**Spot welding robot cell**

**Who needs it, and why**
- Car body plants that weld small panels in short runs. They want one supplier for a six-axis floor robot, its welding gun, a parking stand for the gun, and a sliding table that holds the work.

**Goals**
- 500 cells a year.
- 165 kg at the tool flange, gun and brackets included.
- Reach of at least 2.4 m from the swing axis to the wrist centre, all round the foot with no dead sector.
- The three main axes turn at 100°/s or more.
- Returns to a taught spot within 0.3 mm.
- 5 kN or more between the electrodes, which open by at least 90 mm.
- The table moves the work at least 400 mm, so that it is loaded clear of the robot.

**Constraints**
- Whole cell: 2.5 t at most.
- Robot's foot, with its lifting points: within 1.7 × 1.4 m of floor.
- The plant's truck must lift the robot. Its forks are 150 × 60 mm and stand 1.0 m apart.
- If the control fails, the loaded arm, swinging at full speed, must be stopped mechanically.
- Surroundings: weld spatter, dust, dripping water.

**Must fit**
- Tool flange ISO 9409-1-125-6-M10; electrode caps ISO 5821, 16 mm.
- 200 V three-phase, 5 kW on average; weld supply 500 V, 1 kHz.
- Air at 6 bar. Cooling water at 4 bar, at least 10 litres a minute through the gun.
- Work: two pressed panels, each 1.2 mm thick.

**Cost**
- Works cost up to €70,000 a cell, without control cabinets.

**Who makes it**
- A builder of welding machinery.
- Tooling money is €150,000 for the whole cell.
- Its milling machines cut from one side at a time.

---

**What 165 kg asks of each joint**

The load weighs 1,619 N. With the wrist centre level with the elbow and the hand stretched out, the flange is 1,475 mm ahead of the elbow, so the load alone asks 2,390 N m there. With the forearm's own weight I estimate 3,400 N m. At full reach the flange is 2.59 m ahead of the shoulder, and the load alone asks 4,200 N m.

The gun with its brackets should weigh about 115 kg, centred about 0.55 m beyond the flange. That is 0.78 m from the wrist centre, or 880 N m for roll and bend.

**Reach without a parallel linkage**

The shoulder stands 285 mm ahead of the swing axis. The lower arm is 1,150 long, and the wrist centre lies 1,225 ahead of the elbow and 250 above it. With the arm leaning 76°, the reach is 285 + 1,150 × sin 76° + 1,250 = 2,651 mm.

A parallel linkage would keep the elbow motor low, but its rod limits how far the arm folds. I put motor and reducer at the elbow and let it turn from −82° to +170°. The lower arm stands wholly to the right, so the forearm can pass it. The price is 81 kg at the elbow.

**A spring helps the shoulder**

The main motor gives 24 N m. Through 217:1 at 85% that is 4,420 N m. The load takes 4,200 of it at full reach, and the elbow's motor and reducer add 81 × 9.81 × 1.12 = 890 N m. The motor alone fails.

A larger motor and reducer would be unlike the other axes' and would draw more current just to hold still. Instead, three nested springs pull a pin 200 mm behind the shoulder. At full lean they are 280 mm shorter than when free. At 120 N/mm together they pull 34 kN on a 199 mm lever, which gives 6,700 N m. When the arm is upright they give almost nothing, as the pull then passes close to the axis. I estimate that the motor never holds more than 3,900 N m.

**Few kinds of drive**

The cost limit decides this: one motor type serves swing, shoulder and elbow, and a smaller one serves the three wrist axes. Shoulder and elbow share a reducer. All reducers are bought cycloidal units whose own bearings carry the joints; in the wrist fork, a ball bearing helps on the far side.

- Swing: 186:1 gives 3,780 N m. The peak is 9,800, which brings an estimated 3,200 kg m² to speed in 0.6 s.
- Roll: 8.3 N m × 135 × 0.85 = 950 N m.
- Bend: the motor could give 1,030 N m; the reducer allows 1,000.
- Twist: the reducer allows 490 N m, enough for 165 kg held 0.30 m off the axis.

At 110°/s the shoulder and elbow motors run at 3,980 rpm, just under their 4,000.

**Wrist motors at the elbow**

Bend and twist motors in the wrist would add 20 kg × 9.81 × 1.225 m = 240 N m at the elbow. All three therefore sit above the elbow axis. The whole forearm tube rolls, and two shafts, one inside the other, run through it to mitre gears. The backlash in the twist gears leaves about 0.8 arc minutes at the flange, or 0.1 mm at electrodes 450 mm off the axis.

The tube is 140 mm across with a 116 bore. At the elbow's peak, about 9,000 N m bends it with 9,000,000 / 142,000 = 63 MPa. Cast A356 yields only above 80, even untreated, but its fatigue at the flange's fillet has still to be worked out.

**A full circle, and a stop**

A fixed stop would leave a dead sector, because the turret's dog is itself 124 mm wide. So the dog pushes a slider that can travel 84 mm each way before it meets rubber bumpers. That allows ±180°.

In a crash at 110°/s the arm brings ½ × 3,200 × 1.92² = 5.9 kJ. Two steel sleeves behind the bumpers fold at about 55 kN each. Over their 59 mm they can take 6.5 kJ, and they are then replaced.

**A gun with its weight near the flange**

In a C gun the actuator stands over the electrodes. Its 15 kg, 450 mm off the axis, would take 66 N m of the twist's 490. I choose two crossed arms, with the actuator behind the pivot. That costs force: 17 kN on a 122 mm lever gives 5.9 kN at 350 mm. The electrodes open by about 105 mm.

Electrode arms are copper and their holders brass. The frame is aluminium, kept out of the current by insulating plates and bushes. At 5.9 kN the arms bend most where they leave their holders: 5,900 × 207 / 12,600 = 97 MPa, and their CuCrZr yields at 420.

**Cables and hoses**

Motor cables rise through the hollow swing reducer. The welding bundle, 35 mm thick with its hoses, rolls in a U between pedestal and guard, and winds round the forearm inside a drum. Supply hoses are 10 mm. I estimate 12 litres a minute at 4 bar.

**Castings, plate and the tooling limit**

At 500 a year, steel dies for a dozen large bodies would pass €150,000. Sand moulds need only patterns. Base, turret, lower arm and wrist are ductile iron, for stiffness. Elbow housing and forearm tube are aluminium, because they are large and ride far out. Cores keep them hollow, which the 2.5 t limit asks for. Milled faces lie square to one another, to suit machines that cut from one side.

Floor plate, fork brackets and fixture are cut plate, and the table's frame is square tube. Spur gears are hobbed and case-hardened; mitre gears are bought. Both drum halves come from one pattern.

**The foot**

The base is bolted and dowelled to a plate of 1,445 × 1,130 mm with ten M20 anchors. Their rows are 860 mm apart. The shoulder drive's peak of 12,250 N m and the balancer's 6,700 together pull five of them with 4.4 kN each. What the buyer's floor lets an anchor bear is still to be asked. Four bolted brackets take the truck's forks.

**Holding the panels**

Two pins locate the panels, two air clamps press them down, and two pushers hold their flanges against anvils. The carriage runs on profile rails. Bellows behind it alone would leave up to 581 mm of each rail bare to spatter and drips, so a second pair lies ahead of it. The carriage's 498 mm of travel stretches these from 83 to 581 mm, and their nine pleats hold 657 mm of cloth. A 63 mm cylinder holds it against stop bolts with about 1.9 kN while the robot welds.

**Assembly and service**

1. Join turret, swing reducer and base, and set them on the plate.
2. Add swing motor, shoulder drive, lower arm, balancer and elbow.
3. Build forearm and wrist on a bench, and push them into the elbow housing. Then fit the wrist motors and the gun.
4. Lay the harnesses while the guard is open at its seam. Close it, and fit panel, swing stop and drum.
5. Set up stand, table and fixture.

Jacking screws in the balancer's rear plate free its pin of the springs' pull. The encoder batteries lift out under a cover.

**Against the brief**

The model that follows still lacks the changes asked for below. Its release waits for them.

- 165 kg: met at the flange. The shoulder sets the limit: with the hand stretched out, the load's centre may lie (4,420 − 3,900) / 1,619 = 0.32 m beyond the flange. Roll would allow 0.36 m. The lighter gun may hang further out, but its estimated 880 N m leave roll only 70, before the bending body's own weight, so roll isn't shown to hold it. Its centre must be weighed and that body added; above 950 N m, the gun must come nearer the flange.
- Reach: met, 2,651 mm, all round.
- Speed: met at the swing, 110°/s. Shoulder and elbow are geared for it too, with almost no motor speed in hand, but aren't shown to reach 100°/s under load: 3,900 N m would take 3,900 × 1.75 / 0.85 = 8.0 kW from a 3.7 kW motor. Its torque at 3,600 rpm has to be checked on the maker's curve; if that falls short, the motor must grow.
- Return within 0.3 mm: to be tested.
- Electrode force and opening: met by calculation, 5.9 kN and 105 mm.
- Table travel: met, 498 mm. Loading clear of the robot: not met. Drawn back, the fixture's middle is √(2.18² + 1.13²) = 2.46 m from the swing axis, still within reach. A guard between loader and robot, or safe limits on its axes, must be added.
- Mass: 2.09 t by estimate; to be weighed.
- Foot: met, about 1.48 × 1.25 m.
- Truck: met; the windows are 197 × 85 mm, 1,007 apart. Even if two brackets bore the whole cell's 2.09 t, each one's outer bolt would take 10.3 × 275 / 72 = 39 kN; an M20 of class 12.9 bears 238.
- Crash stop: not met yet, and to be tested. The margin is about a tenth, and only if the swing motor no longer drives; at its peak torque it would add about 1.6 kJ, which the sleeves can't take. If the control fails, that motor can also reach its 4,000 rpm. The arm then swings at 129°/s and brings ½ × 3,200 × 2.25² = 8.1 kJ, so the stop must be strengthened to take 8.1 + 1.6 = 9.7 kJ, with a margin. Over the same 59 mm that means 9.7 / 0.059 = 164 kN instead of 110, before any margin. Sleeves for it have to be worked out and tried, and the dog, slider, posts, dowels and anchors that bear the force have to be sized anew.
- Flange, caps, panels and supplies: met. Mean power and water flow: to be tested.
- Spatter, dust and dripping water: to be tested. Bellows cover the table's rails both behind the carriage and ahead of it.
- Cost and tooling: not costed. Both, and the hours that 500 cells a year take, have to be worked out before release. Shared drives, sand moulds and the single drum pattern serve them.

Weak spots: the welding bundle bends to radii of 35 to 60 mm, where its power cores want 83, so it is a wearing part. A cracked core could bring 500 V to wet metal, so the bundle must be laid anew with bends of 83 mm or more, which will take more room. Its new way, lengths and clamps have to be worked out. The elbow has threads for switch dogs, but neither it nor the wrist has a hard stop. The elbow too swings the loaded arm, so it needs a mechanical stop sized for full speed with its motor still driving. The shoulder's stops fall short of the same: at 110°/s the load alone, 2.59 m out, brings ½ × 165 × 2.59² × 1.92² = 2.0 kJ, and the front buffer, 20 mm thick, would have to push with more than 100 kN. For both joints, the full energy, the room for the stops and the parts that bear their force have to be worked out. Changing a gun can shift the electrodes by 0.3 mm, so the tool point is taught again.

design.py (build123d, millimetres) builds the pieces and their assembly, and ends with product, the parts list, where each made piece names the folder of its shop programs. Its other words: bodies: what moves as one, the first standing still; joins: how the copies of a body hold; joints: a tree, each at 0 in the pose drawn; loops: pins that close a linkage; couples: gears, screws, belts and cables; followers: pushed along until they touch; springs: their two ends; order: each copy with the way it comes from, and how far; show: about six seconds of the product at work; stands: false if it is held, hung or bolted down; mounted: what a wall, door or bench holds; pushed: stays until it is moved on; slings: cloth or cord fast to two bodies; yearly: how many are made in a year; spec: the ratings, loads, sizes and flows of such a product; drives: what moves each axis; tools: tool points with their payload; harnesses: wires and cables with their ends, holds and runs, cut to length; tolerances: datums, sizes and fits that matter, by piece. Part 1 of 7:

FILE: design.py
"""Six-axis spot welding robot, 165 kg payload, with a servo X gun, on its floor plate beside a sliding fixture.

Each link is drawn about its own joint: x forward, y to the robot's left, z up.
Outlines are lists of corners (u, v) or (u, v, radius); profiles of round shapes are (diameter, level) or (diameter, level, radius).
"""
import math
from functools import cache
from itertools import accumulate
from typing import NamedTuple

from build123d import *


SHOULDER = (285, 650)
LOWER_ARM, ELBOW_OFFSET, FOREARM, WRIST_TO_FLANGE = 1150, 250, 1225, 225
SWING, LEAN, RISE, TWIST, GUN_CLOCK = 6, -31, 8, 36, 120
BEND = 90 + RISE

# ---- Shop numbers
STOCK, DRAFT, LEAD_IN, CUTTER_R, SIDE_CUTTER = 3, 1.5, 0.5, 8.5, (80, 6)
N7 = 0.02  # how much a tight bearing seat is under size
SPIGOT_PLAY = 0.04  # H7/h7
SEAL_LEAD = (2.5, 30)  # length and angle of the lead-in that an O-ring passes
HOME_MARK = 3  # two such drill spots, one on each side of a joint, stand in line at its zero
PITCH = {3: 0.5, 4: 0.7, 5: 0.8, 6: 1, 8: 1.25, 10: 1.5, 12: 1.75, 16: 2, 20: 2.5}
CLEARANCE = {3: 3.4, 4: 4.5, 5: 5.5, 6: 6.6, 8: 9, 10: 11, 12: 13.5, 16: 17.5, 20: 22}
COUNTERBORE = {5: 10, 6: 11, 8: 15, 10: 18, 12: 20, 16: 26, 20: 33}
CAP_HEAD = {3: (5.5, 2.5), 4: (7, 3), 5: (8.5, 4), 6: (10, 5), 8: (13, 6), 10: (16, 8), 12: (18, 10), 16: (24, 14), 20: (30, 17)}  # ISO 4762: head, key
BUTTON_HEAD = {5: (9.5, 2.75, 3), 6: (10.5, 3.3, 4), 8: (14, 4.4, 5), 10: (17.5, 5.5, 6)}  # ISO 7380: head, height, key
HEX_HEAD = {8: (13, 5.3), 10: (16, 6.4), 16: (24, 10)}  # ISO 4017: flats, height
NUT = {6: (10, 5.2), 8: (13, 6.8), 16: (24, 14.8)}  # ISO 4032


# ---- Bought drives
class Motor(NamedTuple):
    """Along z, flange face at 0. Lengths count back from that face."""
    square: float; flange: float; pilot: float; spigot: float; circle: float; screw: int
    body: float; stator: float; brake: float; length: float; shaft: float; shoulder: float; reach: float; key: float; key_top: float


class Reducer(NamedTuple):
    """Along z from the input end. The case's flange lies from seat to back; the carrier's face is at height."""
    flange: float; pilot: float; nose: float; carrier: float; seat: float; back: float; height: float; shaft: float; hollow: float


MAIN_MOTOR = Motor(180, 18, 114.3, 3.2, 200, 12, 156, 165, 235, 268, 35, 10, 79, 10, 20.5)
WRIST_MOTOR = Motor(130, 12, 110, 6, 145, 8, 118, 105, 150, 178, 22, 26, 58, 6, 13.5)
SWING_RV = Reducer(520, 460, 440, 360, 22, 62, 120, 170, 126)
ARM_RV = Reducer(325, 284, 262, 250, 22, 62, 125, 52, 0)  # shoulder and elbow
ROLL_RV = Reducer(278, 236, 232, 210, 15, 45, 80, 68, 34)  # sized by its main bearing, which holds 2950 Nm with the full load held out level, and 9000 at the elbow's peak
BEND_RV = Reducer(189, 156, 160, 132, 20, 42, 72, 20, 0)
TWIST_RV = Reducer(152, 124, 152, 114, 4, 61, 64, 12, 0)  # its case is the wrist's round end
BEND_SPIGOT, TWIST_SPIGOT, HUB_CAP = (80, 4), (100, 13), 7  # diameter and length on the bend carrier; bore and length behind the twist case
CARRIER_PROUD, O_RING_CORD, O_RING_GROOVE = 7, 3, (4, 2.4)
MOTOR_WALL = 20  # between a main motor's flange and its reducer


# ---- Gears
class Pair(NamedTuple):
    module: float; pinion: int; wheel: int

    @property
    def centres(self):
        return self.module * (self.pinion + self.wheel) / 2


class Key(NamedTuple):
    """A parallel key, DIN 6885, tight in its seat. One set screw bears on it and one on the shaft, a quarter turn on."""
    shaft: float; key: float; height: float; depth: float; length: float; screw: int; screw_length: int

    @property
    def key_top(self):
        return self.shaft / 2 - self.depth + self.height


SWING_GEARS, ROLL_GEARS, SHAFT_GEARS, TRANSFER_GEARS = Pair(2.5, 32, 108), Pair(2, 21, 63), Pair(2, 32, 52), Pair(2, 34, 66)
SWING_RATIO, ARM_RATIO, ROLL_RATIO, BEND_RATIO, TWIST_RATIO = 55, 217, 45, 90, 105
BACKLASH, FACE_WIDTH, HUB_LENGTH = 0.05, 14, 12  # 0.1 in each mesh leaves 0.8 arcmin at the flange
SMALL_KEY, LARGE_KEY = Key(12, 4, 4, 2.5, 16, 4, 6), Key(25, 8, 5, 3.1, 12, 6, 8)
BEND_MITRE = dict(module=2.5, teeth=26, face=12, bore=25, hub=46, back=60, collar=31)
DRIVEN_MITRE = dict(BEND_MITRE, back=49)  # it seats on the shoulder of the reducer's input shaft, 3 clear of the carrier
TWIST_MITRE = dict(module=2, teeth=18, face=8, bore=12, hub=28, back=34, collar=17)
BEND_MITRE_KEY, DRIVEN_MITRE_KEY, TWIST_MITRE_KEY, WHEEL_KEY, TRANSFER_KEY = (51, 52), (38, 42), (24, 27), (18, 20), (87, 87)  # levels of the key's middle and of the set screws
SHAFT_COLLAR, THRUST_WASHER = (42, 16), (24, 12.2, 1.5)
SHAFT_SEAL = (40, 7)  # DIN 3760, on the middle shaft: one in the roll reducer and one in the cartridge keep the grease out of the forearm

# ---- Floor plate
SLEEPER, SLEEPER_Y, PLATE_T = (152.4, 19.05), 430, 31.75
PLATE_X, PLATE_Y = (-480, 965), 565
PLATE_TOP = SLEEPER[1] + PLATE_T
FLOOR_ANCHOR, FLOOR_ANCHOR_X = 22, range(-400, 801, 300)  # for M20 resin anchors, set through plate and sleeper and tightened from above
SPARE_THREADS = [(625, 5), (682, 5), (451, 184), (519, 184)]
EYE_AT, EYE_FOOT, EYE_T = (915, 480), (60, 130, 19.05), 25.4
EYE_OUTLINE, EYE_HOLE = [(-55, 0), (35, 0), (35, 25), (-45, 125, 36), (-92, 60, 36)], (36, (-45, 62))
FORK_X, FORK_T, FORK_FOOT = 345, 38.1, 102
FORK_OUTLINE = [(228, 38), (400, 38, 30), (520, 150, 30), (622, 150, 18), (622, 275, 18), (590, 275, 8), (540, 410, 28), (480, 275, 8), (385, 275, 18), (385, 165, 30), (328, FORK_FOOT, 30), (228, FORK_FOOT)]
FORK_WINDOW = [(405, 170, 14), (602, 170, 14), (602, 255, 14), (405, 255, 14)]
FORK_EYE = [(499, 278, 8), (573, 278, 8), (539, 368, 14)]

# ---- Base
BASE_T, BASE_SEAT, PEDESTAL_TOP, PEDESTAL_UNDER = 40, 38, 152, 119
BASE_SIDE = [(380, -315, 30), (380, -215, 80), (356, -130, 80), (356, -70, 30), (380, -45, 20), (380, 45, 20), (356, 70, 30), (356, 130, 80), (380, 215, 80), (380, 315, 30)]
BASE_TAIL, TAIL_Y, TAIL_T, CHEEK_T, CHEEK_FRONT = -470, 207, 35, 39, -330
TAIL = [(-340, 290), (-372, 290), (BASE_TAIL + 3, 200, 8), (BASE_TAIL + 3, -200, 8), (-372, -290), (-340, -290)]  # its flanks lead the swing stop's force to the anchors
PEDESTAL = [(0, 30), (520, 30), (520, 41), (470, 42, 15), (420, 155), (0, 155)]
BASE_ROOM = [(0, -3), (620, -3), (616, 20, 8), (436, 20, 12), (390, 116, 12), (150, 116), (152, 160), (0, 160)]
BASE_WINDOW = [(-62, 46, 15), (62, 46, 15), (62, 108, 15), (-62, 108, 15)]
BASE_DOWELS, BASE_DOWEL = [(367, 0), (0, -367)], (12, 60)
DOWEL_SLOT = 14  # the first dowel places the base; the second only clocks it, in a slot that points at the first
GUARD_D, GUARD_T, GUARD_Z, GUARD_RING = 690, 1.9, (42, 286), (656, 60)
GUARD_WINDOW, SEAM_ANGLE, SEAM_STUD, SEAM_STUD_Z = ((152, 208), (61, 144)), 3.6, 12, (95, 255)
PANEL_T, PANEL_FRONT = 3.04, -352
CELL_X, CELL_Y, CELL_PEGS = -22, (13.5, -4.5), [(2.75, 6), (49.23, -6)]  # two AA holders
BOARD, BOARD_HOLES, BOARD_AT, STANDOFF = (100, 48, 1.6), (45, 19), (-394, -80), 10
BATTERY_COVER, BATTERY_HATCH = (76, 140), (56, 108)  # the board hangs under this cover in the panel's roof, and lifts out with it on its leads

# ---- Connector panel
HOUSINGS = {"6B": (80, 70, 48), "10B": (93, 83, 60), "16B": (113, 103, 82)}  # EN 175301-801: flange, screws and cut-out, along
HOUSING_ACROSS, HOUSING_H, HOUSING_FLANGE, INSERT_BACK = (43, 32, 35), 29, 4, 10
SOCKET_Y, SOCKET_Z = (-108, -4), (62, 118)  # the housings lie in two rows; the upper levers open upward and the lower ones downward, into free air
PANEL_SOCKETS = {"Encoder": "10B", "Main motor": "16B", "Wrist motor": "10B", "Gun": "6B"}
WELD_SOCKET, WELD_SOCKET_AT, UNION = (50, 16), (85, 112), (16, 16)  # thread, and its length
WELD_PLUG = (60, 90)  # of the same series, at the transformer
PANEL_WATER = [(148, z) for z in range(52, 134, 27)]
EARTH_STUD_AT, EARTH_TERMINAL_AT, EARTH_SCREW_AT, LOCK_WASHER, LUG_T = (62, 52), (110, 52), (-400, -5), (15, 8.4, 0.8), 1.5

# ---- Swing stop: the turret's dog pushes a slider onto two rubber bumpers, 0.85 degrees past 180 either way.
# In a crash their two sleeves, one above the dog's path and one below it, fold back into their pockets in the post; they are then replaced.
POST_T, POST_Y, POST_FOOT = 38.1, TAIL_Y - CHEEK_T / 2, PEDESTAL_TOP + PANEL_T
POST = [(-467, POST_FOOT), (-358, POST_FOOT), (-358, 378, 6), (-433, 378, 6), (-433, 326, 4), (-467, 326, 6)]
STOP_BRIDGE_X, STOP_BRIDGE_Z, STOP_PLATE, KEEPER_T = -432, (215, 372), 19.05, 9.53
SLIDER_T, SLIDER_PLAY, KEEPER_HALF = 31.75, 0.15, 26
SLIDER_FLOAT = 0.65  # on each face of the bridge, which is plate as rolled
SLIDER_X, SLIDER_HALF = (-360, -368), (16, 46, 24)  # front of the nose and of the wings; half heights of nose, wings and tongue
CRUSH_SLEEVE, CRUSH_FLOOR, CRUSH_STROKE, CRUSH_X, CRUSH_APART, BUMPER_T = (25.4, 20.5, 87), 3, 59, -381, 62, 6
CRUSH_POCKET, POST_DOWEL, DOWEL_FIT = (35, 24), (20, 60), 0.015  # an m6 dowel, shut in between two blind holes, takes the sleeves' force into the base
CRUSH_SEAT_Y = POST_Y - POST_T / 2 + CRUSH_POCKET[1]
SLIDER_TRAVEL = CRUSH_SEAT_Y - CRUSH_SLEEVE[2] - BUMPER_T - SLIDER_T / 2

# ---- Turret
SWING_TOP = 267  # the swing reducer's input end
PLATFORM = [(0, 242), (525, 242), (529, 290, 5), (712, 290, 4), (710, 312, 6), (520, 313, 8), (500, 322, 8), (0, 324)]
DECK, GEAR_ROOM_TOP, PINION_ROOM = 322, 300, 104
CABLE_TUBE = dict(bore=106, land=114.3, seat=116, collar=122, bottom=122)  # the seal runs on the land
TUBE_SEAL = (158.75, 12.7)  # keeps the swing's grease out of the base
SWING_MOTOR_ANGLE, SWING_MOTOR_Z, SWING_BOSS = 100, 415, 192
SWING_BOSS_WALL = 28  # the boss is cored to it, between the deck and the motor's seat
DISC_Y, DOG_CIRCLE = (-25, 20), 520
SHOULDER_MOTOR_Y = 17
DISC = [(0, -76), (372, -76, 4), (376, -25, 8), (566, -25, 5), (570, 5), (568, 20, 5), (440, 20, 5), (430, 26, 5), (348, 26, 12), (340, 70, 5), (0, 70)]
COLLAR_ROOM, FLANGE_ROOM = 310, 340
TURRET_WEB = [(300, 316), (330, 385, 60), (470, 500), (285, 650), (74, 560), (74, 316)]
TURRET_FOOT = [(100, -40, 10), (300, -40, 20), (300, 0, 20), (215, 35, 60), (150, 95, 15), (100, 95, 8)]
FOOT_TOP = 500
FOOT_ROOM, FOOT_ROOM_Y = [(128, 340, 12), (190, 340, 12), (190, 438, 20), (128, 438, 20)], (-30, 32)
BUTTRESS = [(308, 72, 300, -140, 0), (400, 76, 345, -98, 0), (520, 84, 430, -74, 0)]  # under the reducer's ring: z, x from, to, y from, to
BUTTRESS_WINDOW = [(-26, 328, 8), (-92, 328, 10), (-64, 400, 60), (-52, 450, 10), (-26, 450, 10)]
FORK_ARM = [(120, 870), (0, 735, 160), (-270, 715, 100), (-370, 700), (-400, 580), (-255, 440, 200), (-230, 316), (-85, 316), (-85, 470, 70), (80, 470, 70), (80, 400), (120, 400)]
FORK_ARM_Y, TRUNNION_BOSS = (-6, 19), 150
FAR_LEG = [(305, -200, -35, -285, -185), (390, -240, -60, -305, -240), (520, -405, -235, -392, -325), (575, -414, -272, -392, -360), (640, -425, -295, -392, -364)]  # z, x from, to, y from, to
TURRET_EAR = [(295, 900), (372, 900), (368, 976, 6), (297, 976, 6)]
FRONT_STOP = [(540, 592), (612, 581, 3), (552, 468, 10), (490, 490)]  # a buffer stands on the first side of each stop
REAR_STOP = [(-25, 789, 3), (25, 767.5, 3), (45, 690, 10), (-55, 690, 10)]
BUFFER, BUFFER_Y, BUFFER_AT = (40, 20), -54, (46, 27)  # how far along that side
REAR_BUFFER = (40, 10)  # low and hard, it stops the lower arm short of the balancer's rim
HOME_PIN, HOME_BUSH = (60, 314), (8, 12, 10, 15, 3)  # from the shoulder: a pin passes both bushes when the arm stands upright; DIN 172
STOP_Y = (-76, 12)
SWING_DOG, SWING_DOG_Z = ((300, 387), (-62, 62)), (291, 314)

# ---- Balancer: along z from its trunnions
TRUNNION, BALANCER_Y, CRANK = (-360, 635), -185, 200
BALANCER_D, BALANCER_WALL, BALANCER_Z, END_PLATE = 292.1, 6.35, (-222, 255), 19.05
TRUNNION_REACH, TRUNNION_BLOCK, TRUNNION_D = 173, 76.2, 40
TRUNNION_SEAT, TRUNNION_NEEDLES, TRUNNION_WASHER = 50, (47, 20), (60, 40.3, 2)
TRUNNION_GAP, TRUNNION_FACE, TRUNNION_CAP = 179, 210, (110, 12)  # from the middle to the fork's cast inside, and to its milled outside
ROD_D, ROD_BORE, ROD_SUNK, VENT_D = 50, 31.75, 8, 25
BALANCER_BORE, PISTON_D, PISTON_T, GUIDE_BAND = 280, 276, 25.4, (279.2, 271.2, 9.5)  # the bore is honed
ROD_EYE = dict(head=82, width=25, bore=35, ball=47, reach=140, thread=36, pitch=2, engaged=44)  # ISO 12240-4
EYE_SPACER = (45, 35.2, 2)
OUTER_SPRING = dict(wire=26, outer=268, active_coils=5.25, free_length=504)
MIDDLE_SPRING = dict(wire=20, outer=204, active_coils=7, free_length=504)
INNER_SPRING = dict(wire=16, outer=156, active_coils=10, free_length=504)

# ---- Lower arm: z from the shoulder to the elbow
ARM_RIGHT, ARM_LEFT, ARM_TOP_LEFT, ARM_PARTING, ARM_WALL, ARM_EDGE = -305, -156, -215, -255, 14, 16
HUB_D, HUB_LEFT, HUB_WALL, HUB_POCKET, NOSE_ROOM, SPIGOT = 308, -82, 25, 236, 272, 5
ARM_OUTLINE = [(-140, -30), (60, -120, 60), (172, -20, 120), (178, 140, 400), (152, 400, 900), (122, 860, 900), (136, 1150), (-130, 1150), (-112, 860, 900), (-124, 350, 900)]
ARM_ROOM = [(-114, 92, 14), (-60, 142, 60), (70, 142, 60), (160, 50, 14), (160, 160, 200), (136, 400, 900), (106, 860, 900), (110, 985, 30), (-102, 985, 30), (-96, 860, 900)]
ARM_STEP, SCOOP_DEPTH, ARM_SCOOP = (805, 875), 32, [(-30, 900), (5, 765, 18), (40, 765, 18), (95, 900)]
CORE_HOLE, CORE_HOLES_RIGHT, CORE_HOLE_LEFT = 60, [(10, 235), (0, 930)], (-5, 715)
ARM_STOP, ARM_STOP_LEFT = [(100, 242, 5), (138, 333, 5), (75, 402, 8), (25, 402, 8), (-28, 345, 8), (-20, 280, 5)], -32
ARM_BOSS, ARM_BOSS_AT, ARM_BOSS_END = 36, (88, 915), -335
ARM_STOP_ROOM = [(92, 259, 8), (122, 330, 8), (69, 388, 8), (31, 388, 8), (-13, 339, 8), (-7, 291, 8)]
HUB_RELIEF, HUB_HOLE_CIRCLE = 150, 120
CLEVIS_GAP, CLEVIS_T = 30, 22
CLEVIS_BOSS, CLEVIS_RELIEF = 48, 2  # the gap is milled between two bosses; the cast cheeks stand back from them
CLEVIS = [(-110, -85), (-110, 85), (-243, 32, 36), (-243, -32, 36)]

# ---- Elbow housing
ELBOW_MOTOR_Y, RING_Y, RING_D, DOG_RING_D, DOG_RING_T = -115, (-209, -128), 366, 470, 16
GEARBOX_X, GEARBOX = (112, 228), [(-150, 116, 40), (118, 116, 22), (118, 384, 22), (-150, 384, 60)]
GEARBOX_ROOM_X, GEARBOX_ROOM = (136, 215), [(-130, 136, 50), (96, 136, 40), (96, 364, 40), (-130, 364, 50)]
GEARBOX_SUMP = [(-44, 84, 10), (92, 84, 10), (92, 170), (-44, 170)]
PAD_RELIEF = [(-160, 100), (-28, 100), (-28, 187), (-148, 187, 38), (-148, 400), (-160, 400)]  # beside the wrist motors' pad
FRONT_WALL = [(116, -135), (195, -135), (150, -70, 90), (140, 140, 8), (116, 140, 8)]
FRONT_WALL_SIDE = [(-135, -122), (139, -145, 70), (139, 60, 60), (110, 125), (-135, 125)]
# The neck between gearbox and ring: a cheek in the ring's plane, a roof over the elbow motor and a floor under it.
NECK_CHEEK = [(-70, 150), (-30, 182), (85, 200, 60), (114, 250), (114, 330), (227, 330), (234, 10), (150, 10)]
NECK_CHEEK_SIDE = [(-192, 0), (-192, 185, 30), (-165, 212, 20), (-165, 290, 30), (-140, 330), (-140, 0)]
NECK_POCKET, NECK_POCKET_Y = [(240, 28), (192, 28, 8), (164, 100, 150), (92, 172, 5), (240, 176)], (-174, -140)
NECK_WEB, NECK_WEB_Y = [(0, 150), (0, 182), (227, 182), (233, 10), (150, 10)], (-153, -122)
NECK_ROOF, NECK_ROOF_Z = [(-95, -125), (20, -92, 120), (100, -42, 30), (132, -42), (132, -125)], (104, 150)
NECK_FLOOR, NECK_FLOOR_Z = [(20, -125), (92, -40, 120), (118, 50), (130, 50), (130, -125)], (-134, -112)
NECK_GUSSET = [(135, -125), (226, -125), (165, -85, 70), (138, -10)]
SHELF = [(130, 62), (312, 66, 8), (312, 15, 4), (335, 15, 4), (335, 80, 8), (225, 90, 10), (215, 125), (130, 125)]
SHELF_Y = (-60, 112)
NOSE_D, ROLL_START = ROLL_RV.flange, 240
WRIST_MOTOR_ANGLES = {"roll": 180, "bend": 54, "twist": -54}
GEAR_PLANES = {"twist": 138, "bend": 166, "roll": 194}
GREASE_BOSS, DRUM_BEAD = 24, 517
DRUM_D, DRUM_WALL, DRUM_X, DRUM_CONE, DRUM_MOUTH = 288, 5, (232, 650), 607, 242
DRUM_WINDOW, DRUM_WINDOW_ANGLE, DRUM_TIE = ((300, 400), (-48, 48)), 42, 360
DISC_X, DISC_D, DISC_T = 640, 236, 3.04

# ---- Forearm: x from the elbow
TUBE_D, TUBE_BORE, TUBE_FLANGE, TUBE_SWELL, TUBE_SWELL_X = 140, 116, (226, 22), 186, 845
TUBE_BOLT_CIRCLE, TUBE_WAIST, TUBE_WAIST_X = 190, 100, (590, 645)  # the wall is thicker under the sunk seat of the disc's clamp
WRIST_FACE, WRIST_FLANGE, WRIST_PILOT = -232, 20, 124  # from here on, x from the wrist centre
NOSE_R, NOSE_Y, NECK_X, NECK_HALF, WRIST_ROOM = 69, (-60, 52), -128, 46, 76
NECK_RECESS, NECK_RECESS_Y = ((-192, -162), (-36, 14)), 55  # the grease nipple lies in it
CARTRIDGE_D, CARTRIDGE_FLANGE, CARTRIDGE_X, CARTRIDGE_SEAL = 72, (100, 8), -238, BEND_MITRE["back"] + 14
MIDDLE_SHAFT, INNER_SHAFT = (25.4, 25, 16), (12.7, 12)  # as bought, as ground, bore
# Each end of the inner shaft stands in two bearings 50 apart: a 6201 inside the middle shaft's gear, right behind its own, and a needle cup. Its mitre gives 0.05 at the rated torque.
BEARING_6201, NEEDLES_SUNK, NEEDLES_LONG = (32, 10), 40, 10

# ---- Bending body: x along axis 6
CHEEK_D, CHEEK_Y, COVER_TOP, COVER_RIM = 244, (55, 110), 135, 10
RIGHT_CHEEK_Y, RIGHT_BOSS, GEAR_POCKET_Y = (-112, -85), (132, -63), -92
RIGHT_CHEEK = [(-88, -40, 20), (-40, -88, 20), (55, -88, 40), (150, -46, 15), (150, 46, 15), (55, 88, 40), (-40, 88, 20), (-88, 40, 20)]
BRIDGE = [(72, -26), (116, -78, 4), (129, -80), (129, 80), (116, 78, 4), (72, 26)]
BODY_FACE, SQUARE, SQUARE_T = 126, 160, 14
TWIST_START, FLANGE_D, TOOL_PILOT = 136, 156, (80, 6)  # ISO 9409-1-125-6-M10
TOOL_PILOT_PLAY = 0.08  # H7/e8: it takes up the scatter of the dowel's holes
SLEEVE_END, SHORT_SHAFT_END, TRANSFER_TEETH = 76, 108, 95
BEARING_6301 = (37, 12)  # in the journal, behind its overhung mitre gear
JOURNAL_D = 69.97  # it slides into the 6814 by hand, as no anvil reaches that ring; retaining compound keeps the ring from creeping
CROSS_SLEEVE_D = 40.03  # ground, for H7/r6 in the bending body
PRESS_HOLE, PRESS_CIRCLE = 8.5, 38  # four pins pass the transfer pinion and press the cross sleeve home by its collar

# ---- Gun: z up from the flange face, x along the arms
SPACER_H, SPACER_D, SPACER_T, WEB_X = 138, (182, 172), 20, (64, 84)
SPACER_WEB = [(30, -1), (-112, -1, 50), (-170, -55, 25), (-168, -102, 8), (-110, -137, 20), (45, -137), (45, -118), (-20, -100, 60), (-62, -55, 30), (-35, -19, 20), (30, -19)]
ADAPTER_D, ADAPTER_CORE, ADAPTER_H, ADAPTER_T, ADAPTER_RIB = 140, 66, 105, 20, (45, 12)
ADAPTER_BORE, ADAPTER_SPIGOT, ADAPTER_DOWEL = 34, 60, (8, 20)
GUN_PLATE, GUN_HALF, TOP_PLATE_X = 19.05, 95.25, (-75, 85)
GUN_PIVOT, GUN_TAIL, GUN_TRUNNION, PIVOT_D = (100, -622), (-25, -322), (-25, -720), 30
SIDE_PLATE = [(88, -560, 40), (136, -600, 30), (140, -790, 10), (60, -790, 10), (20, -765, 30), (-108, -765, 25), (-108, -500, 60)]
SIDE_WINDOW = [(-32, -456, 10), (18, -456, 10), (20, -338, 10), (-25, -338, 10)]
LEVER = [(60, -662, 38), (139, -662, 38), (139, -455), (85, -292, 95), (-53, -292, 27), (-53, -350, 27), (12, -355, 30), (30, -450, 150)]
LEVER_HALF, JAW_FACE, JAW, INSULATION = 25, 140, (50.8, 127), 3
TAIL_PIN, TAIL_PIN_FIT, FORK_HALF = 20, 0.015, LEVER_HALF + 12  # the actuator's fork on the lever's tail
UPPER_ARM_Z, LOWER_ARM_Z, TIP_X, GUN_STROKE, GUN_SHUT = -520, -728, 450, (-4.3, 36), 2  # the lever turns by that angle until the caps meet, in line
HOLDER_FLANGE, HOLDER_LENGTH, HOLDER_BARREL, GUN_ARM_D = (25, 76, 120), 100, 72, 50.8
ARM_SEAL, WATER_TUBE, RETURN_Z = 42, (6, 5), -19  # bore of the O-ring under each gun arm; the feed tube; the return port
TUBE_FITTING, TUBE_SEAT, TUBE_TIP = (12, 20, 4), 5, 9  # the feed tube stands 15 deep in a push-in fitting, and reaches that far into the cap
SUPPLY_HOSE, GUN_HOSE = 10, 8  # from the base to the gun, and on the gun
BUSH_SLEEVE, BUSH_FLANGE, WASHER_M10 = 13, 3, (20, 10.5, 2)  # insulates each holder screw, under a steel washer
UPPER_ARM_END, UPPER_ARM_D, SHANK_D, SHANK_STEM, SHANK_BORE, SHANK_SEAT = 380, 57, 33, (38, 45), 10, 16
LOWER_ARM_BEND, LOWER_ARM_BORE, LOWER_SHANK = 80, 19.05, 44  # the least bend that the copper bears
SHANK_FIT, SHANK_FLAT, STUB_COLLAR, STUB_BORE = 0.04, 13, 3, 8
CAP, CAP_TAPER = (16, 20), (12, 11.2, 8)  # ISO 5821 F1, 16 x 20, on its 1:10 taper
TRANSFORMER = ((-225, -30), (-262, -95.25), (-745, -570))
TERMINAL_Y, UPPER_TERMINAL, LOWER_TERMINAL = (-236, -106), (60, -640, -602), (100, -722, -684)
BAR, BUS_BAR, BUS_Y, SHUNT_Y, SHUNT_T = 25.4, (63.5, 31.75), -197, (-153, -108), 10
MANIFOLD, MANIFOLD_AT, PORT_Y = (50.8, 50.8, 25.4), (30, -210), 12.5
SHUNT_PLATE_T, CURRENT_COIL, CURRENT_COIL_X = 3.04, 92, (112, 128)
EDGE_BLOCK, EDGE_BLOCK_Z, REST_LUG, REST_LUG_Z = (38.1, 48), -358, (25.4, 64), -518  # on the right side plate's rear edge

# ---- Harness clamps, DIN 3015
CLAMP_GROUPS = {25.4: (50, 36, 33), 32: (59, 42, 40), 42: (71, 58, 52)}  # part 1, by the largest bore: length, height, and how far apart the screws stand
TWIN_GROUP, CLAMP_W, CLAMP_SUNK = (106, 53, 56), 30, 7  # part 3, group 5: length, height, and how far apart the bores stand
WELD_BORE, ARM_BORE = 35, 25  # as thick as the welding bundle, and as that of the upper four motors
LOOP_R, LOOP_SLOT = 304, ((-28, 68), (-327, -279))  # the welding bundle rolls in a U between pedestal and guard, and rises through the platform
BRACKET_T, BRACKET = 9.53, [(50, -8, 6), (100, -8, 6), (152, 30, 8), (140, 50, 8), (98, 80, 6), (50, 82, 6)]

# ---- Gun stand
STAND_AT, STAND, STAND_H, STAND_T = (60, -1141), (240, 159), 522, (15.88, 19.05)  # half sizes; base and top
STAND_NOTCH, STAND_LEG, STAND_LEGS = (135, 50), (50.8, 101.6), (180, 80)

# ---- Slide table: x along the rails from its front end
TABLE_AT, TABLE_LENGTH, TABLE_HALF, TABLE_TOP = (1330, -1145), 1800, 297, 535
BEAM, BEAM_WALL, FOOT, BRACE_Z = 76.2, 4.76, (56, 86, 15.88), (70, 405)
PAD, PAD_MILLED, BLOCK_SEAT = (38.1, 22.23), 20, 1  # the pads are milled level after welding, and the carriage where it lies on the blocks
RAIL_HALF, RAIL_LENGTH, RAIL_PITCH = 282, 1360, 160
RAIL, RAIL_BLOCK, BLOCK_HOLES, BLOCK_X = (28, 26), (97, 60, 45), 40, (430, 858)  # size 30 profile rail, ISO 12090-1
STOP_X, STOP_HALF, STOP_T, STOP_BOLT_Z, STOP_PAD = 38, 125, 38.1, 55, (63.5, 19.05)
STOP_BLOCK = [(-62, 0), (62, 0), (62, 36, 3), (27, 36, 3), (27, 104, 14), (-27, 104, 14), (-27, 36, 3), (-62, 36, 3)]
CARRIAGE_X, CARRIAGE_HALF, CARRIAGE_T, APRON_T, APRON_BOTTOM = (375, 913), 312, 19.05, 12.7, 540
SLIDE_Z, SLIDE_STROKE, SLIDE_CYLINDER, SLIDE_BARREL = 575, 500, 75, 621  # ISO 15552, bore 63
AIR_PISTON = 21
BELLOWS, BELLOWS_PLEATS = (150, 2, 30), 13  # width, wall, depth of a pleat: 890 of cloth for 730 at full stretch
RAIL_COVER, RAIL_COVER_PLEATS = (100, 60), 9  # ahead of the carriage: width of the pleats and of the end flaps; 657 of cloth for 581 at full stretch
YELLOW_GUARD, YELLOW_X, YELLOW_T, YELLOW_OFF = [(0, 480), (0, 624, 3.42), (24, 645)], (70, 510), 2.28, 45
STRIKER, STRIKER_X = [(-60, -24), (-1, -24), (-1, 0), (32, 0), (32, 10), (-60, 10)], 655  # about the carriage's upper edge
TRAY, TRAY_X, TRAY_T = [(0, 335), (0, 222, 2.85), (125, 222, 2.85), (125, 335)], (-282, 76), 1.9
TERMINAL_BOX, TERMINAL_BOX_T = ((837, 1211), 138, (60, 531)), 3.42
DUCT_X, STRIP_X, BOX_ROWS, GLAND_Z, GLAND_THREAD = (892, 1033), (965, 1110), (90, 500), (231, 394), 50

# ---- Fixture on the carriage
FIXTURE_X, FIXTURE_Y, FIXTURE_T, JIG_PLATE = (377, 913), (-195, 224), 31.75, 19.05
RISER, RISER_GUSSET, RISERS = (120, 56, 240), (85, 120, 12.7), [(692, -117, 0), (727, 110, 0), (500, 95, -90)]  # foot length, half width, height; x, y, turn
JACK_BLOCK, JACK_GAP = (19.05, 100), 6
PANEL_Z, WORK_T, CLAMP_ARM_PLATE = 960, 1.2, 15.88
BLADE_T, CLAMP_ARM_T = 18.3, 15  # both are ground from plate: the blade spaces the cheeks, between which the arm and its washers have 0.3 of play
CLAMP_TAIL, CLAMP_PIN, CHEEK, CYLINDER_D, CYLINDER_LUG, CYLINDER_SHUT = (-90, 25), 12, 9.53, 58, 45, 86
HINGE_CHEEK = [(-18, -10), (0, -75, 6), (40, -75, 6), (18, 18, 17), (-18, 18, 17)]
KNUCKLE_HALF, KNUCKLE_PIN, WASHER_M12, SPLIT_PIN = 18, 55, (24, 13, 2.5), (3.2, 20)
SPLIT_PIN_Y = KNUCKLE_HALF + WASHER_M12[2] + SPLIT_PIN[0] / 2


class Jaw(NamedTuple):
    """A swing clamp about its pivot, x toward the work: its tip, its cylinder's pin, the stroke, the locating pin, and the blade's lower edge."""
    tip: tuple; lug: tuple; stroke: float; opening: float; pin: float; edge: tuple

    @property
    def pin_seat(self):
        return plane("+z", self.tip[1] - 2 * WORK_T, (self.pin, 0))


LONG_JAW = Jaw((205, -48), (-45, -158), 100, 75, 238, ((-20, -173, 10), (55, -160, 10), (60, -205, 5), (162, -205, 5), (162, -115, 20)))
SHORT_JAW = Jaw((120, -73), (-80, -110), 50, 38, 75, ((-35, -150, 30), (-5, -228, 5), (30, -228), (30, -135, 8), (70, -130, 20)))
MAST = [(433, 765, 4), (475, 765, 4), (475, 803, 6), (550, 803, 4), (550, 1040, 20), (520, 1152, 4), (483, 1152), (483, 930, 30), (433, 890, 10)]
PUSHERS, PUSHER_Y, PUSHER_PLATE, PUSHER_CYLINDER, PUSHER_STROKE = [(483, 1117), (433, 805)], 15, 15.88, (64, 105), 60  # x of the mast's edge, z
PUSHER = [(88, -18, 3), (125, -18, 4), (125, -62, 3), (155, -62, 3), (155, 18, 3), (88, 18, 3)]
PART_SENSOR = ((530, 570), 12, (834, 860))  # x, thickness, z: 2 from the lower panel
LOCATING_PIN = (8, 10, 6, 9)  # DIN 6321 B, head and shank: one passes a hole in both panels, the other a slot
ANVIL_RISER, ANVIL, ANVIL_Z = (622, -66, 90), (25.4, 38.1, 82), (1060, 795)  # an anvil backs each panel's flange against its pusher
ANVIL_POST = [(662, 960, 100), (652, 1082, 4), (620, 1082, 4), (600, 920, 100), (566, 825, 20)]


# ---- Sketch and feature helpers. Those that cut note what they cut in FEATURES, for the machine programs.
ADD, CUT, KEEP = Mode.ADD, Mode.SUBTRACT, Mode.INTERSECT
FEATURES = []


def note(kind, **sizes):
    FEATURES.append(dict(kind=kind, **sizes))


def point(axis, level, at=(0, 0)):
    """The point at that level along an axis; at gives the other two coordinates, in the order x, y, z."""
    spot = list(at)
    spot.insert("xyz".index(axis[-1]), level)
    return Vector(*spot)


def plane(way, level=0, at=(0, 0)):
    """The plane that looks along way, such as "-y"."""
    return Plane(point(way, level, at), x_dir=point(way, 0, (1, 0)), z_dir=point(way, -1 if way[0] == "-" else 1))


def place(way, level=0, at=(0, 0), turn=0):
    return plane(way, level, at).location * Rot(0, 0, turn)


def polar(radius, angle, about=(0, 0)):
    return about[0] + radius * math.cos(math.radians(angle)), about[1] + radius * math.sin(math.radians(angle))


def circle(d, count, first=0, about=(0, 0)):
    return [polar(d / 2, first + 360 * k / count, about) for k in range(count)]


def grid(us, vs):
    return [(u, v) for u in us for v in vs]


def both(size):
    return -size, size


def rect(us, vs, radius=0):
    return [(us[0], vs[0], radius), (us[1], vs[0], radius), (us[1], vs[1], radius), (us[0], vs[1], radius)]


def crowned(us, half, radius):
    """A rounded rectangle whose sides have draft from v = 0."""
    left, right = us[0] + half * math.tan(math.radians(DRAFT)), us[1] - half * math.tan(math.radians(DRAFT))
    return [(us[0], 0), (left, -half, radius), (right, -half, radius), (us[1], 0), (right, half, radius), (left, half, radius)]


def line(axis, level, corners, closed=True):
    """A wire through corners, each rounded with its radius."""
    spots, ends, edges = [point(axis, level, c[:2]) for c in corners], [], []
    for k, (corner, spot) in enumerate(zip(corners, spots)):
        if len(corner) < 3 or not corner[2]:
            ends.append((spot, None, spot))
            continue
        back, ahead = (spots[k - 1] - spot).normalized(), (spots[(k + 1) % len(spots)] - spot).normalized()
        half = math.acos(back.dot(ahead)) / 2
        leg, crown = corner[2] / math.tan(half), corner[2] / math.sin(half) - corner[2]
        ends.append((spot + back * leg, spot + (back + ahead).normalized() * crown, spot + ahead * leg))
    for k, (start, middle, end) in enumerate(ends):
        if middle is not None:
            edges.append(Edge.make_three_point_arc(start, middle, end))
        onward = ends[(k + 1) % len(ends)][0]
        if (closed or k + 1 < len(ends)) and (onward - end).length > 1e-6:
            edges.append(Edge.make_line(end, onward))
    return Wire(edges)


def sketch(axis, level, corners):
    return Face(line(axis, level, corners))


def slab(axis, corners, span, mode=ADD):
    """Extrudes an outline along an axis, between two levels."""
    extrude(sketch(axis, span[0], corners), span[1] - span[0], dir=point(axis, 1), mode=mode)


def block(xs, ys, zs, mode=ADD):
    slab("z", rect(xs, ys), zs, mode)


def drafted(axis, corners, parting, ends, edge=0):
    """A cast body: the outline at the parting, drawn with draft to each end, and rounded there."""
    inward = math.copysign(math.tan(math.radians(DRAFT)), sum(a[0] * b[1] - a[1] * b[0] for a, b in zip(corners, corners[1:] + corners[:1])))
    with BuildPart(mode=Mode.PRIVATE) as body:
        loft([sketch(axis, level, beside([corners[-1], *corners, corners[0]], inward * abs(level - parting))[1:-1]) for level in sorted([parting, *ends])], ruled=True)
        if edge:
            fillet([e for e in body.edges() if all(min(abs((e @ t).dot(point(axis, 1)) - end) for end in ends) < 0.1 for t in (0, 0.5, 1))], edge)
    return body.part


def rod(axis, d, span, at=(0, 0), mode=ADD):
    """A cylinder along an axis, or one at each of several places."""
    add([Solid.make_cylinder(d / 2, abs(span[1] - span[0]), plane(axis, min(span), spot)) for spot in (at if isinstance(at, list) else [at])], mode=mode)


def boss(axis, d, span, at=(0, 0), mode=ADD):
    """A cast boss or cored hole, d across at the end of its span, with draft."""
    spun(axis, [(0, span[0]), (d + 2 * abs(span[1] - span[0]) * math.tan(math.radians(DRAFT)), span[0]), (d, span[1]), (0, span[1])], at, mode)


def round_body(where, profile):
    return where.location * Solid.revolve(sketch("y", 0, [(c[0] / 2, *c[1:]) for c in profile]), 360, Axis.Z)


def spun(axis, profile, at=(0, 0), mode=ADD):
    """Revolves a profile about an axis."""
    add(round_body(plane(axis, 0, at), profile), mode=mode)


def ring(outer, inner, span, mode=ADD):
    spun("z", [(inner, span[0]), (outer, span[0]), (outer, span[1]), (inner, span[1])], mode=mode)


def stepped(start, steps, edge):
    """The profile of steps (diameter, end) or cones (diameter, last diameter, end), with each sharp edge chamfered; a bore takes a negative edge."""
    profile = []
    for k, (*d, end) in enumerate(steps):
        first = len(d) == 1 and d[0] and (k == 0 or (d[0] - steps[k - 1][-2]) * edge > 2 * edge * edge)
        last = len(d) == 1 and d[0] and (k == len(steps) - 1 or (d[0] - steps[k + 1][0]) * edge > 2 * edge * edge)
        profile += [(d[0] - 2 * edge, start), (d[0], start + abs(edge))] if first else [(d[0], start)]
        profile += [(d[0], end - abs(edge)), (d[0] - 2 * edge, end)] if last else [(d[-1], end)]
        start = end
    return list(dict.fromkeys(profile))


def turned(start, outside, inside=0, edge=LEAD_IN):
    """A turned body along z. inside is a plain bore's diameter, or steps like those of outside."""
    outer, inner = stepped(start, outside, edge), stepped(start, inside if isinstance(inside, list) else [(inside, outside[-1][-1])], -edge)
    spun("z", outer + inner[::-1])
    note("turned", outer=outer, inner=inner)


def plate(axis, corners, span, windows=(), holes=(), ground_from=0):
    """A piece cut from plate, which may be ground from a thicker one. corners is an outline, or the diameter of a disc; holes are (diameter, place)."""
    slab(axis, corners, span) if isinstance(corners, list) else rod(axis, corners, span)
    for window in windows:
        slab(axis, window, span, CUT)
    for d, at in holes:
        rod(axis, d, span, at, CUT)
    note("plate", axis=axis, corners=corners, span=span, windows=windows, holes=holes, ground_from=ground_from)


def beside(path, offset):
    """The corners of a path, moved to its left."""
    moved = []
    for k, corner in enumerate(path):
        ways = [(Vector(*b[:2]) - Vector(*a[:2])).normalized() for a, b in zip(path[max(k - 1, 0):k + 1], path[max(k, 1):k + 2])]
        mean = (ways[0] + ways[-1]) / (1 + ways[0].dot(ways[-1]))
        radius = max(corner[2] - offset * math.copysign(1, ways[0].cross(ways[-1]).Z), 1) if any(corner[2:]) else 0
        moved.append((corner[0] - mean.Y * offset, corner[1] + mean.X * offset, radius))
    return moved


def folded(axis, path, thickness, span):
    """Sheet folded along a path, which is the middle of its thickness."""
    slab(axis, beside(path, thickness / 2) + beside(path, -thickness / 2)[::-1], span)
    note("folded", axis=axis, path=path, thickness=thickness, span=span)


def cut_out(where, corners, thickness):
    """A window in the side of a folded sheet that looks along the plane."""
    extrude(where.location * sketch("z", 0, corners), thickness, dir=-where.z_dir, mode=CUT)
    note("cut_out", plane=where, corners=corners)


def rolled(d, thickness, angles, span, windows=()):
    """Sheet rolled about z, d across inside; each window has its angles and levels."""
    for (start, end), levels, mode in [(angles, span, ADD), *((*window, CUT) for window in windows)]:
        revolve(Rot(0, 0, start) * sketch("y", 0, rect((d / 2, d / 2 + thickness), levels)), Axis.Z, end - start, mode=mode)
    note("rolled", d=d, thickness=thickness, angles=angles, span=span, windows=windows)

def slit(where, d, width):
    """The cut of a slitting saw that comes in against the plane's x."""
    add(Solid.extrude(where.location * sketch("z", 0, [(d, -d / 2), (d, d / 2), (-d / 2, d / 2, d / 2), (-d / 2, -d / 2, d / 2)]), where.z_dir * width), mode=CUT)
    note("slit", plane=where, d=d, width=width)


def backfaced(way, level, d):
    """Faces the back of a flange with a side cutter, from its rim down to the diameter d."""
    where, (across, width) = plane(way, level), SIDE_CUTTER
    add(round_body(where, [(d, 0), (d + across, 0), (d + across, -width), (d, -width)]), mode=CUT)
    note("backfaced", plane=where, d=d)


def faced_between(way, span, d, at):
    """Faces both insides of a fork, with a T-slot cutter that comes in through the pin's bore."""
    rod(way[-1], d, span, at, CUT)
    note("faced_between", plane=plane(way, span[0], at), d=d, gap=abs(span[1] - span[0]))


def sawn(axis, size, span, at=(0, 0), wall=0, mitre=0, ground_from=0):
    """A length of bar or tube: size is a diameter, or the two sides. Mitred ends are parallel, on a length along x."""
    slant = size[0] * math.tan(math.radians(mitre)) if mitre else 0
    for less, mode in [(0, ADD), (wall, CUT)][:1 + bool(wall)]:
        if isinstance(size, tuple):
            slab(axis, rect(*[(c - s / 2 + less, c + s / 2 - less) for c, s in zip(at, size)], 2 * wall - less), (span[0] - slant, span[1] + slant), mode)
        else:
            rod(axis, size - 2 * less, span, at, mode)
    if mitre:
        slab("z", [(span[0] - slant, -size[0]), (span[1] - slant, -size[0]), (span[1] + slant, size[0]), (span[0] + slant, size[0])], both(size[1]), KEEP)
    note("sawn", axis=axis, size=size, span=span, at=at, wall=wall, mitre=mitre, ground_from=ground_from)


def faced(way, level, size, at=(0, 0), height=STOCK + 2, island=0):
    """Mills a face at that level: size is a diameter, or the spans of a rectangle; island is a spigot that stays."""
    where = plane(way, level, at)
    if isinstance(size, tuple):
        extrude(sketch(way, level, rect(*size, CUTTER_R)), height, dir=where.z_dir, mode=CUT)
    else:
        add(round_body(where, [(island, 0), (size, 0), (size, height), (island, height)]), mode=CUT)
    note("faced", way=way, level=level, plane=where, size=size, height=height, island=island)


def lead_in(way, d, top, at=(0, 0), length=LEAD_IN, angle=45, room=10):
    where, mouth = plane(way, top, at), d + 2 * length * math.tan(math.radians(angle))
    add(round_body(where, [(0, -length), (d, -length), (mouth, 0), (0, 0)]), mode=CUT)
    note("lead_in", plane=where, d=d, mouth=mouth, angle=angle, room=room)


def bored(way, d, top, floor, at=(0, 0), through=False, lead=()):
    """Mills a round seat from top to floor, with a lead-in."""
    rod(way[-1], d, (top, floor), at, CUT)
    note("bored", way=way, plane=plane(way, top, at), d=d, depth=abs(top - floor), through=through)
    lead_in(way, d, top, at, *lead, room=abs(top - floor))


def holes(planes, d, depth, blind=False, reamed=False):
    """Drills into each plane; a blind hole ends in the drill's point."""
    add([round_body(p, [(0, -depth - 0.3 * d * blind), (d, -depth), (d, 1), (0, 1)]) for p in planes], mode=CUT)
    note("holes", planes=planes, d=d, depth=depth, blind=blind, reamed=reamed)


def threads(planes, d, depth, through=False, pitch=0):
    """Tapped holes; a blind one is drilled two pitches deeper."""
    pitch = pitch or PITCH[d]
    core, bottom = round(d - pitch + 0.01, 1), depth + 2 * pitch
    below = [(0, -depth)] if through else [(0, -bottom - 0.3 * core), (core, -bottom), (core, -depth)]
    add([round_body(p, below + [(d, -depth), (d, 1), (0, 1)]) for p in planes], mode=CUT)
    note("threads", planes=planes, d=d, depth=depth, through=through, pitch=pitch, core=core)


def spotfaces(planes, d, height):
    add([Solid.make_cylinder(d / 2, height, p) for p in planes], mode=CUT)
    note("spotfaces", planes=planes, d=d, height=height)


def radial(axis, d, level, angles, about=(0, 0)):
    """Planes that look outward from a cylinder."""
    return [Plane(point(axis, level, polar(d / 2, a, about)), x_dir=point(axis, 1), z_dir=point(axis, 0, polar(1, a))) for a in angles]


class Bolts(NamedTuple):
    """A set of like screws: their heads bear on the seats, and their thread takes hold grip below."""
    size: int
    length: int
    grip: float
    seats: list
    standard: str = "ISO4762"

    def at(self, *places):
        """The same set, seen from the frame in which its piece has these places."""
        return self._replace(seats=[Plane(where * seat.location) for where in places for seat in self.seats])

    @property
    def mouths(self):
        return [seat.offset(-self.grip) for seat in self.seats]

    @property
    def depth(self):
        return math.ceil(self.length - self.grip + 1.5 * PITCH[self.size])

    @property
    def name(self):
        return {"ISO4762": "Screw", "ISO7380": "Button screw", "ISO4026": "Set screw", "ISO4017": "Hex bolt"}[self.standard] + f" M{self.size}x{self.length}"


def bolts(size, length, way, head, grip, spots, standard="ISO4762"):
    return Bolts(size, length, grip, [plane(way, head, spot) for spot in spots], standard)


def drilled(screws, sunk=0, back=False):
    """Clearance holes for a set of screws, counterbored or spot-faced if sunk, or drilled from the back."""
    if sunk:
        spotfaces(screws.seats, COUNTERBORE[screws.size], sunk)
    holes([-mouth for mouth in screws.mouths] if back else screws.seats, CLEARANCE[screws.size], screws.grip)


def tapped(screws, through=0):
    threads(screws.mouths, screws.size, through or screws.depth, bool(through))


def flank(module, teeth, backlash, count):
    """Points (radius, angle from the tooth's middle) of a 20 degree involute flank, from root to tip."""
    pitch, involute = module * teeth / 2, lambda angle: math.tan(angle) - angle
    base, root = pitch * math.cos(math.radians(20)), pitch - 1.25 * module
    half = (math.pi * module / 2 - backlash) / (2 * pitch) + involute(math.radians(20))
    radii = [root + 2.3 * module * k / (count - 1) for k in range(count)]
    return [(r, math.degrees(half - involute(math.acos(min(base / r, 1))))) for r in radii]


def hobbed(module, teeth, span):
    """Cuts spur teeth in a turned blank; one tooth stands on +x."""
    side = flank(module, teeth, BACKLASH, 6)
    flanks = [[point("z", span[0], polar(r, 360 * k / teeth + sign * a)) for r, a in side[::-sign]] for k in range(teeth) for sign in (-1, 1)]
    outline = Wire([edge for one, other in zip(flanks, flanks[1:] + flanks[:1]) for edge in (Edge.make_spline(one), Edge.make_line(one[-1], other[0]))])
    add(Solid.extrude(Face(Wire.make_circle(side[-1][0] + module, plane("z", span[0])), [outline]), (0, 0, span[1] - span[0])), clean=False, mode=CUT)
    note("hobbed", module=module, teeth=teeth, span=span)


def keyway(shaft, span):
    """DIN 6885 keyway in a hub, for a motor or a key."""
    block((0, shaft.key_top + 0.3), both(shaft.key / 2), span, CUT)
    note("keyway", width=shaft.key, top=shaft.key_top + 0.3, span=span)


def keyseat(key, middle):
    """The round-ended slot for a key, on a shaft's +x side."""
    floor, half = key.shaft / 2 - key.depth, (key.length + key.key) / 2
    slab("x", rect(both(key.key / 2), (middle - half, middle + half), key.key / 2), (floor, key.shaft), CUT)
    note("keyseat", plane=plane("+x", floor, (0, middle)), key=key)


def slotted(where, width, length, depth):
    """Mills a round-ended slot through the piece, along the plane's x."""
    extrude(where.location * sketch("z", 0, rect(both(length / 2), both(width / 2), width / 2)), depth, dir=-where.z_dir, mode=CUT)
    note("slotted", plane=where, width=width, length=length, depth=depth)


def set_screws(key, level):
    """Their tips bear on the key and on the shaft."""
    seats = [seat for tip, angle in ((key.key_top, 0), (key.shaft / 2, 90)) for seat in radial("z", 2 * (tip + key.screw_length), level, [angle])]
    return Bolts(key.screw, key.screw_length, 0, seats, "ISO4026")


def keyed_hub(key, hub, span, level):
    threads(radial("z", hub, level, (0, 90)), key.screw, (hub - key.shaft) / 2 + 1, through=True)
    keyway(key, span)


def home_mark(where, depth=3):
    holes([where], HOME_MARK, depth, blind=True)


def bent(d, bore, path):
    """Tube bent along a path in the plane y = 0."""
    spine = line("y", 0, path, closed=False)
    start = Plane(spine @ 0, z_dir=spine % 0)
    sweep(Face(Wire.make_circle(d / 2, start), [Wire.make_circle(bore / 2, start)]), spine)
    note("bent", d=d, bore=bore, path=path)


class Clamp(NamedTuple):
    """Where a harness clamp stands; the bundles run along the clamp's x."""
    way: str
    level: float
    at: tuple
    turn: float = 0
    bores: tuple = (WELD_BORE,)

    @property
    def twin(self):
        return len(self.bores) > 1

    @property
    def size(self):
        return "+".join(map(str, self.bores))

    @property
    def name(self):
        return f"{'Twin harness' if self.twin else 'Harness'} clamp {self.size}"

    @property
    def group(self):
        return TWIN_GROUP if self.twin else next(sizes for largest, sizes in CLAMP_GROUPS.items() if self.bores[0] <= largest)

    @property
    def centres(self):
        _, height, apart = self.group
        return grid(both(apart / 2) if self.twin else [0], [height / 2])

    @property
    def place(self):
        return place(self.way, self.level, self.at, self.turn)

    @property
    def bolts(self):
        _, height, apart = self.group
        grip, (size, spots) = height - CLAMP_SUNK, (8, [(0, 0)]) if self.twin else (6, grid([0], both(apart / 2)))
        return bolts(size, 5 * math.ceil((grip + 1.5 * size) / 5), "+z", grip, grip, spots).at(self.place)

    def spans(self, margin):
        halves = (CLAMP_W / 2, self.group[0] / 2)[::-1 if self.turn % 180 else 1]
        return tuple((c - half - margin, c + half + margin) for c, half in zip(self.at, halves))


def clamp_pad(clamp, height, stock=STOCK):
    """The cast pad under a clamp."""
    add(clamp.place * drafted("z", rect(both(CLAMP_W / 2 + 3), both(clamp.group[0] / 2 + 3), 6), -height, [stock]))


def clamp_seat(clamp, **sizes):
    faced(clamp.way, clamp.level, clamp.spans(6), **sizes)
    tapped(clamp.bolts)


def grease_boss(seat, d=GREASE_BOSS, height=14):
    add(round_body(seat, [(0, -height), (d + 2, -height), (d, 2, 2), (0, 2)]))


def buffer_seat(stop, along):
    """The plane on the first side of a cast stop, which leans with the draft."""
    start, end = [point("y", BUFFER_Y, corner[:2]) for corner in stop[:2]]
    way, lean = (end - start).normalized(), math.tan(math.radians(DRAFT))
    out = way.cross(Vector(0, 1, 0))
    return Plane(start + way * along - out * lean * (STOP_Y[1] - BUFFER_Y), way, out - Vector(0, lean, 0))


def grease_way(seat, depth):
    """A spot-faced M6 seat for a grease nipple or an outlet plug, drilled through to the gear room."""
    spotfaces([seat], 15, 8)
    holes([seat], 5, depth)
    threads([seat], 6, 7)


# ---- Frames of the links
BASE = Pos(0, 0, PLATE_TOP) * Rot(0, 0, -90)
TURRET = BASE * Rot(0, 0, SWING)
ARM = TURRET * Pos(point("y", 0, SHOULDER)) * Rot(0, LEAN, 0)
ELBOW = ARM * Pos(0, 0, LOWER_ARM) * Rot(0, -LEAN - RISE, 0)
FORE = ELBOW * Pos(0, 0, ELBOW_OFFSET)
WRIST = FORE * Pos(FOREARM, 0, 0)
HAND = WRIST * Rot(0, BEND, 0)
GUN = HAND * Pos(WRIST_TO_FLANGE, 0, 0) * Rot(0, -90, 0) * Rot(0, 0, GUN_CLOCK - TWIST)
CRANK_PIN = polar(CRANK, 180 - LEAN, SHOULDER)
EYE_Z = math.dist(CRANK_PIN, TRUNNION)
BALANCER = TURRET * Pos(point("y", BALANCER_Y, TRUNNION)) * Rot(0, math.degrees(math.atan2(CRANK_PIN[0] - TRUNNION[0], CRANK_PIN[1] - TRUNNION[1])), 0)
PISTON_Z = BALANCER_Z[0] + END_PLATE + 3 + round(EYE_Z - math.dist(SHOULDER, TRUNNION) + CRANK)  # 3 from the rear plate at dead centre
SPRING_Z = (PISTON_Z + PISTON_T, BALANCER_Z[1] - END_PLATE)
ROD_END = round(EYE_Z - ROD_EYE["reach"] + ROD_EYE["engaged"])

# ---- Places of the drives, each in the frame of the link that carries it
ROLL_AXIS = (0, ELBOW_OFFSET)
SWING_MOTOR_AT = polar(SWING_GEARS.centres, SWING_MOTOR_ANGLE)
WRIST_MOTOR_AT = {axis: polar(SHAFT_GEARS.centres, angle, ROLL_AXIS) for axis, angle in WRIST_MOTOR_ANGLES.items()}
AT_SWING_MOTOR = place("-z", SWING_MOTOR_Z, SWING_MOTOR_AT, 180)
AT_SHOULDER_MOTOR = place("-y", SHOULDER_MOTOR_Y, SHOULDER, -90)
AT_ELBOW_MOTOR = place("-y", ELBOW_MOTOR_Y, turn=-90)
AT_WRIST_MOTOR = {axis: place("+x", GEARBOX_X[0], at, 90 if axis == "roll" else 0) for axis, at in WRIST_MOTOR_AT.items()}
AT_SWING_RV = place("-z", SWING_TOP)
AT_SHOULDER_RV, AT_ELBOW_RV = place("-y", SHOULDER_MOTOR_Y - MOTOR_WALL), place("-y", ELBOW_MOTOR_Y - MOTOR_WALL)
ON_SHOULDER, ON_ELBOW, ON_ROLL = Pos(point("y", 0, SHOULDER)), Pos(0, 0, LOWER_ARM), Pos(0, 0, ELBOW_OFFSET)
AT_ROLL_RV = place("+x", ROLL_START)
AT_BEND_RV = place("-y", NOSE_Y[1] + BEND_RV.height, turn=60)
AT_TWIST_RV = place("+x", TWIST_START)
AT_TWIST_CARRIER = place("-z", WRIST_TO_FLANGE - TWIST_START)
AT_TRUNNIONS = [place("+y", BALANCER_Y + TRUNNION_FACE, TRUNNION), place("-y", BALANCER_Y - TRUNNION_FACE, TRUNNION)]
CLEVIS_Y = BALANCER_Y - CLEVIS_GAP / 2 - CLEVIS_T
AT_CRANK_PIN = place("-y", CLEVIS_Y, (-CRANK, 0))
BUFFER_SEATS = [buffer_seat(stop, along) for stop, along in zip((FRONT_STOP, REAR_STOP), BUFFER_AT)]
TURRET_HOME, ARM_HOME = plane("+y", DISC_Y[1] - 1, (SHOULDER[0] + HOME_PIN[0], SHOULDER[1] + HOME_PIN[1])), plane("+y", ARM_STOP_LEFT, HOME_PIN)
AT_POSTS = [Pos(0, y, 0) for y in both(POST_Y)]
KEEPER_X, SLIDER_FLANGE_X = STOP_BRIDGE_X - SLIDER_FLOAT, STOP_BRIDGE_X + STOP_PLATE + SLIDER_FLOAT
SLIDER_Z = sum(SWING_DOG_Z) / 2
KEEPER_SPANS = both(KEEPER_HALF), (SLIDER_Z - SLIDER_HALF[1] - 4, SLIDER_Z + SLIDER_HALF[1] + 4)
CRUSH_SPOTS = [(CRUSH_X, SLIDER_Z + z) for z in both(CRUSH_APART / 2)]
AT_CRUSH_SLEEVES = [place(way, y, spot) for way, y in zip(("+y", "-y"), both(CRUSH_SEAT_Y)) for spot in CRUSH_SPOTS]
POST_DOWELS = grid([CRUSH_X], both(POST_Y))
AT_FORKS = [Pos(x, 0, 0) * Rot(0, 0, turn) for x, turn in grid(both(FORK_X), (0, 180))]
AT_EYES = [Pos(EYE_AT[0], y, 0) * Rot(0, 0, 180 * (y < 0)) for y in both(EYE_AT[1])]
BASE_DRAINS = circle(570, 4, 45)
AT_LUG = Rot(0, 0, 130) * Pos(0, 0, 20)
AT_HALVES = [Rot(0, 0, 0), Rot(180, 0, 0)]
AT_HATCH = place("+z", POST_FOOT, BOARD_AT)
AT_BOARD = AT_HATCH * place("-z", turn=90)
PANEL_X = BASE_TAIL - 2 - PANEL_T
AT_SOCKETS = {name: place("-x", PANEL_X, (y, z), 90 if z == SOCKET_Z[0] else -90) for name, (y, z) in zip(PANEL_SOCKETS, grid(SOCKET_Y, SOCKET_Z))}
EARTH_SEAT = plane("+z", TAIL_T - 1, EARTH_SCREW_AT)
HOLDER_X = JAW_FACE + INSULATION
AT_HOLDERS = [Pos(HOLDER_X, 0, UPPER_ARM_Z), Pos(HOLDER_X, 0, LOWER_ARM_Z) * Rot(180, 0, 0)]
AT_MANIFOLDS = [place("+z", UPPER_TERMINAL[2], MANIFOLD_AT), place("-z", LOWER_TERMINAL[1], MANIFOLD_AT)]
GUN_TOP = -SPACER_H - ADAPTER_H
ARM_ROOT = HOLDER_X + HOLDER_FLANGE[0]
UPPER_TIP = UPPER_ARM_Z - SHANK_FLAT - STUB_COLLAR
AT_UPPER_ARM, AT_UPPER_CAP = place("+x", 0, (0, UPPER_ARM_Z)), place("-z", UPPER_TIP, (TIP_X, 0))
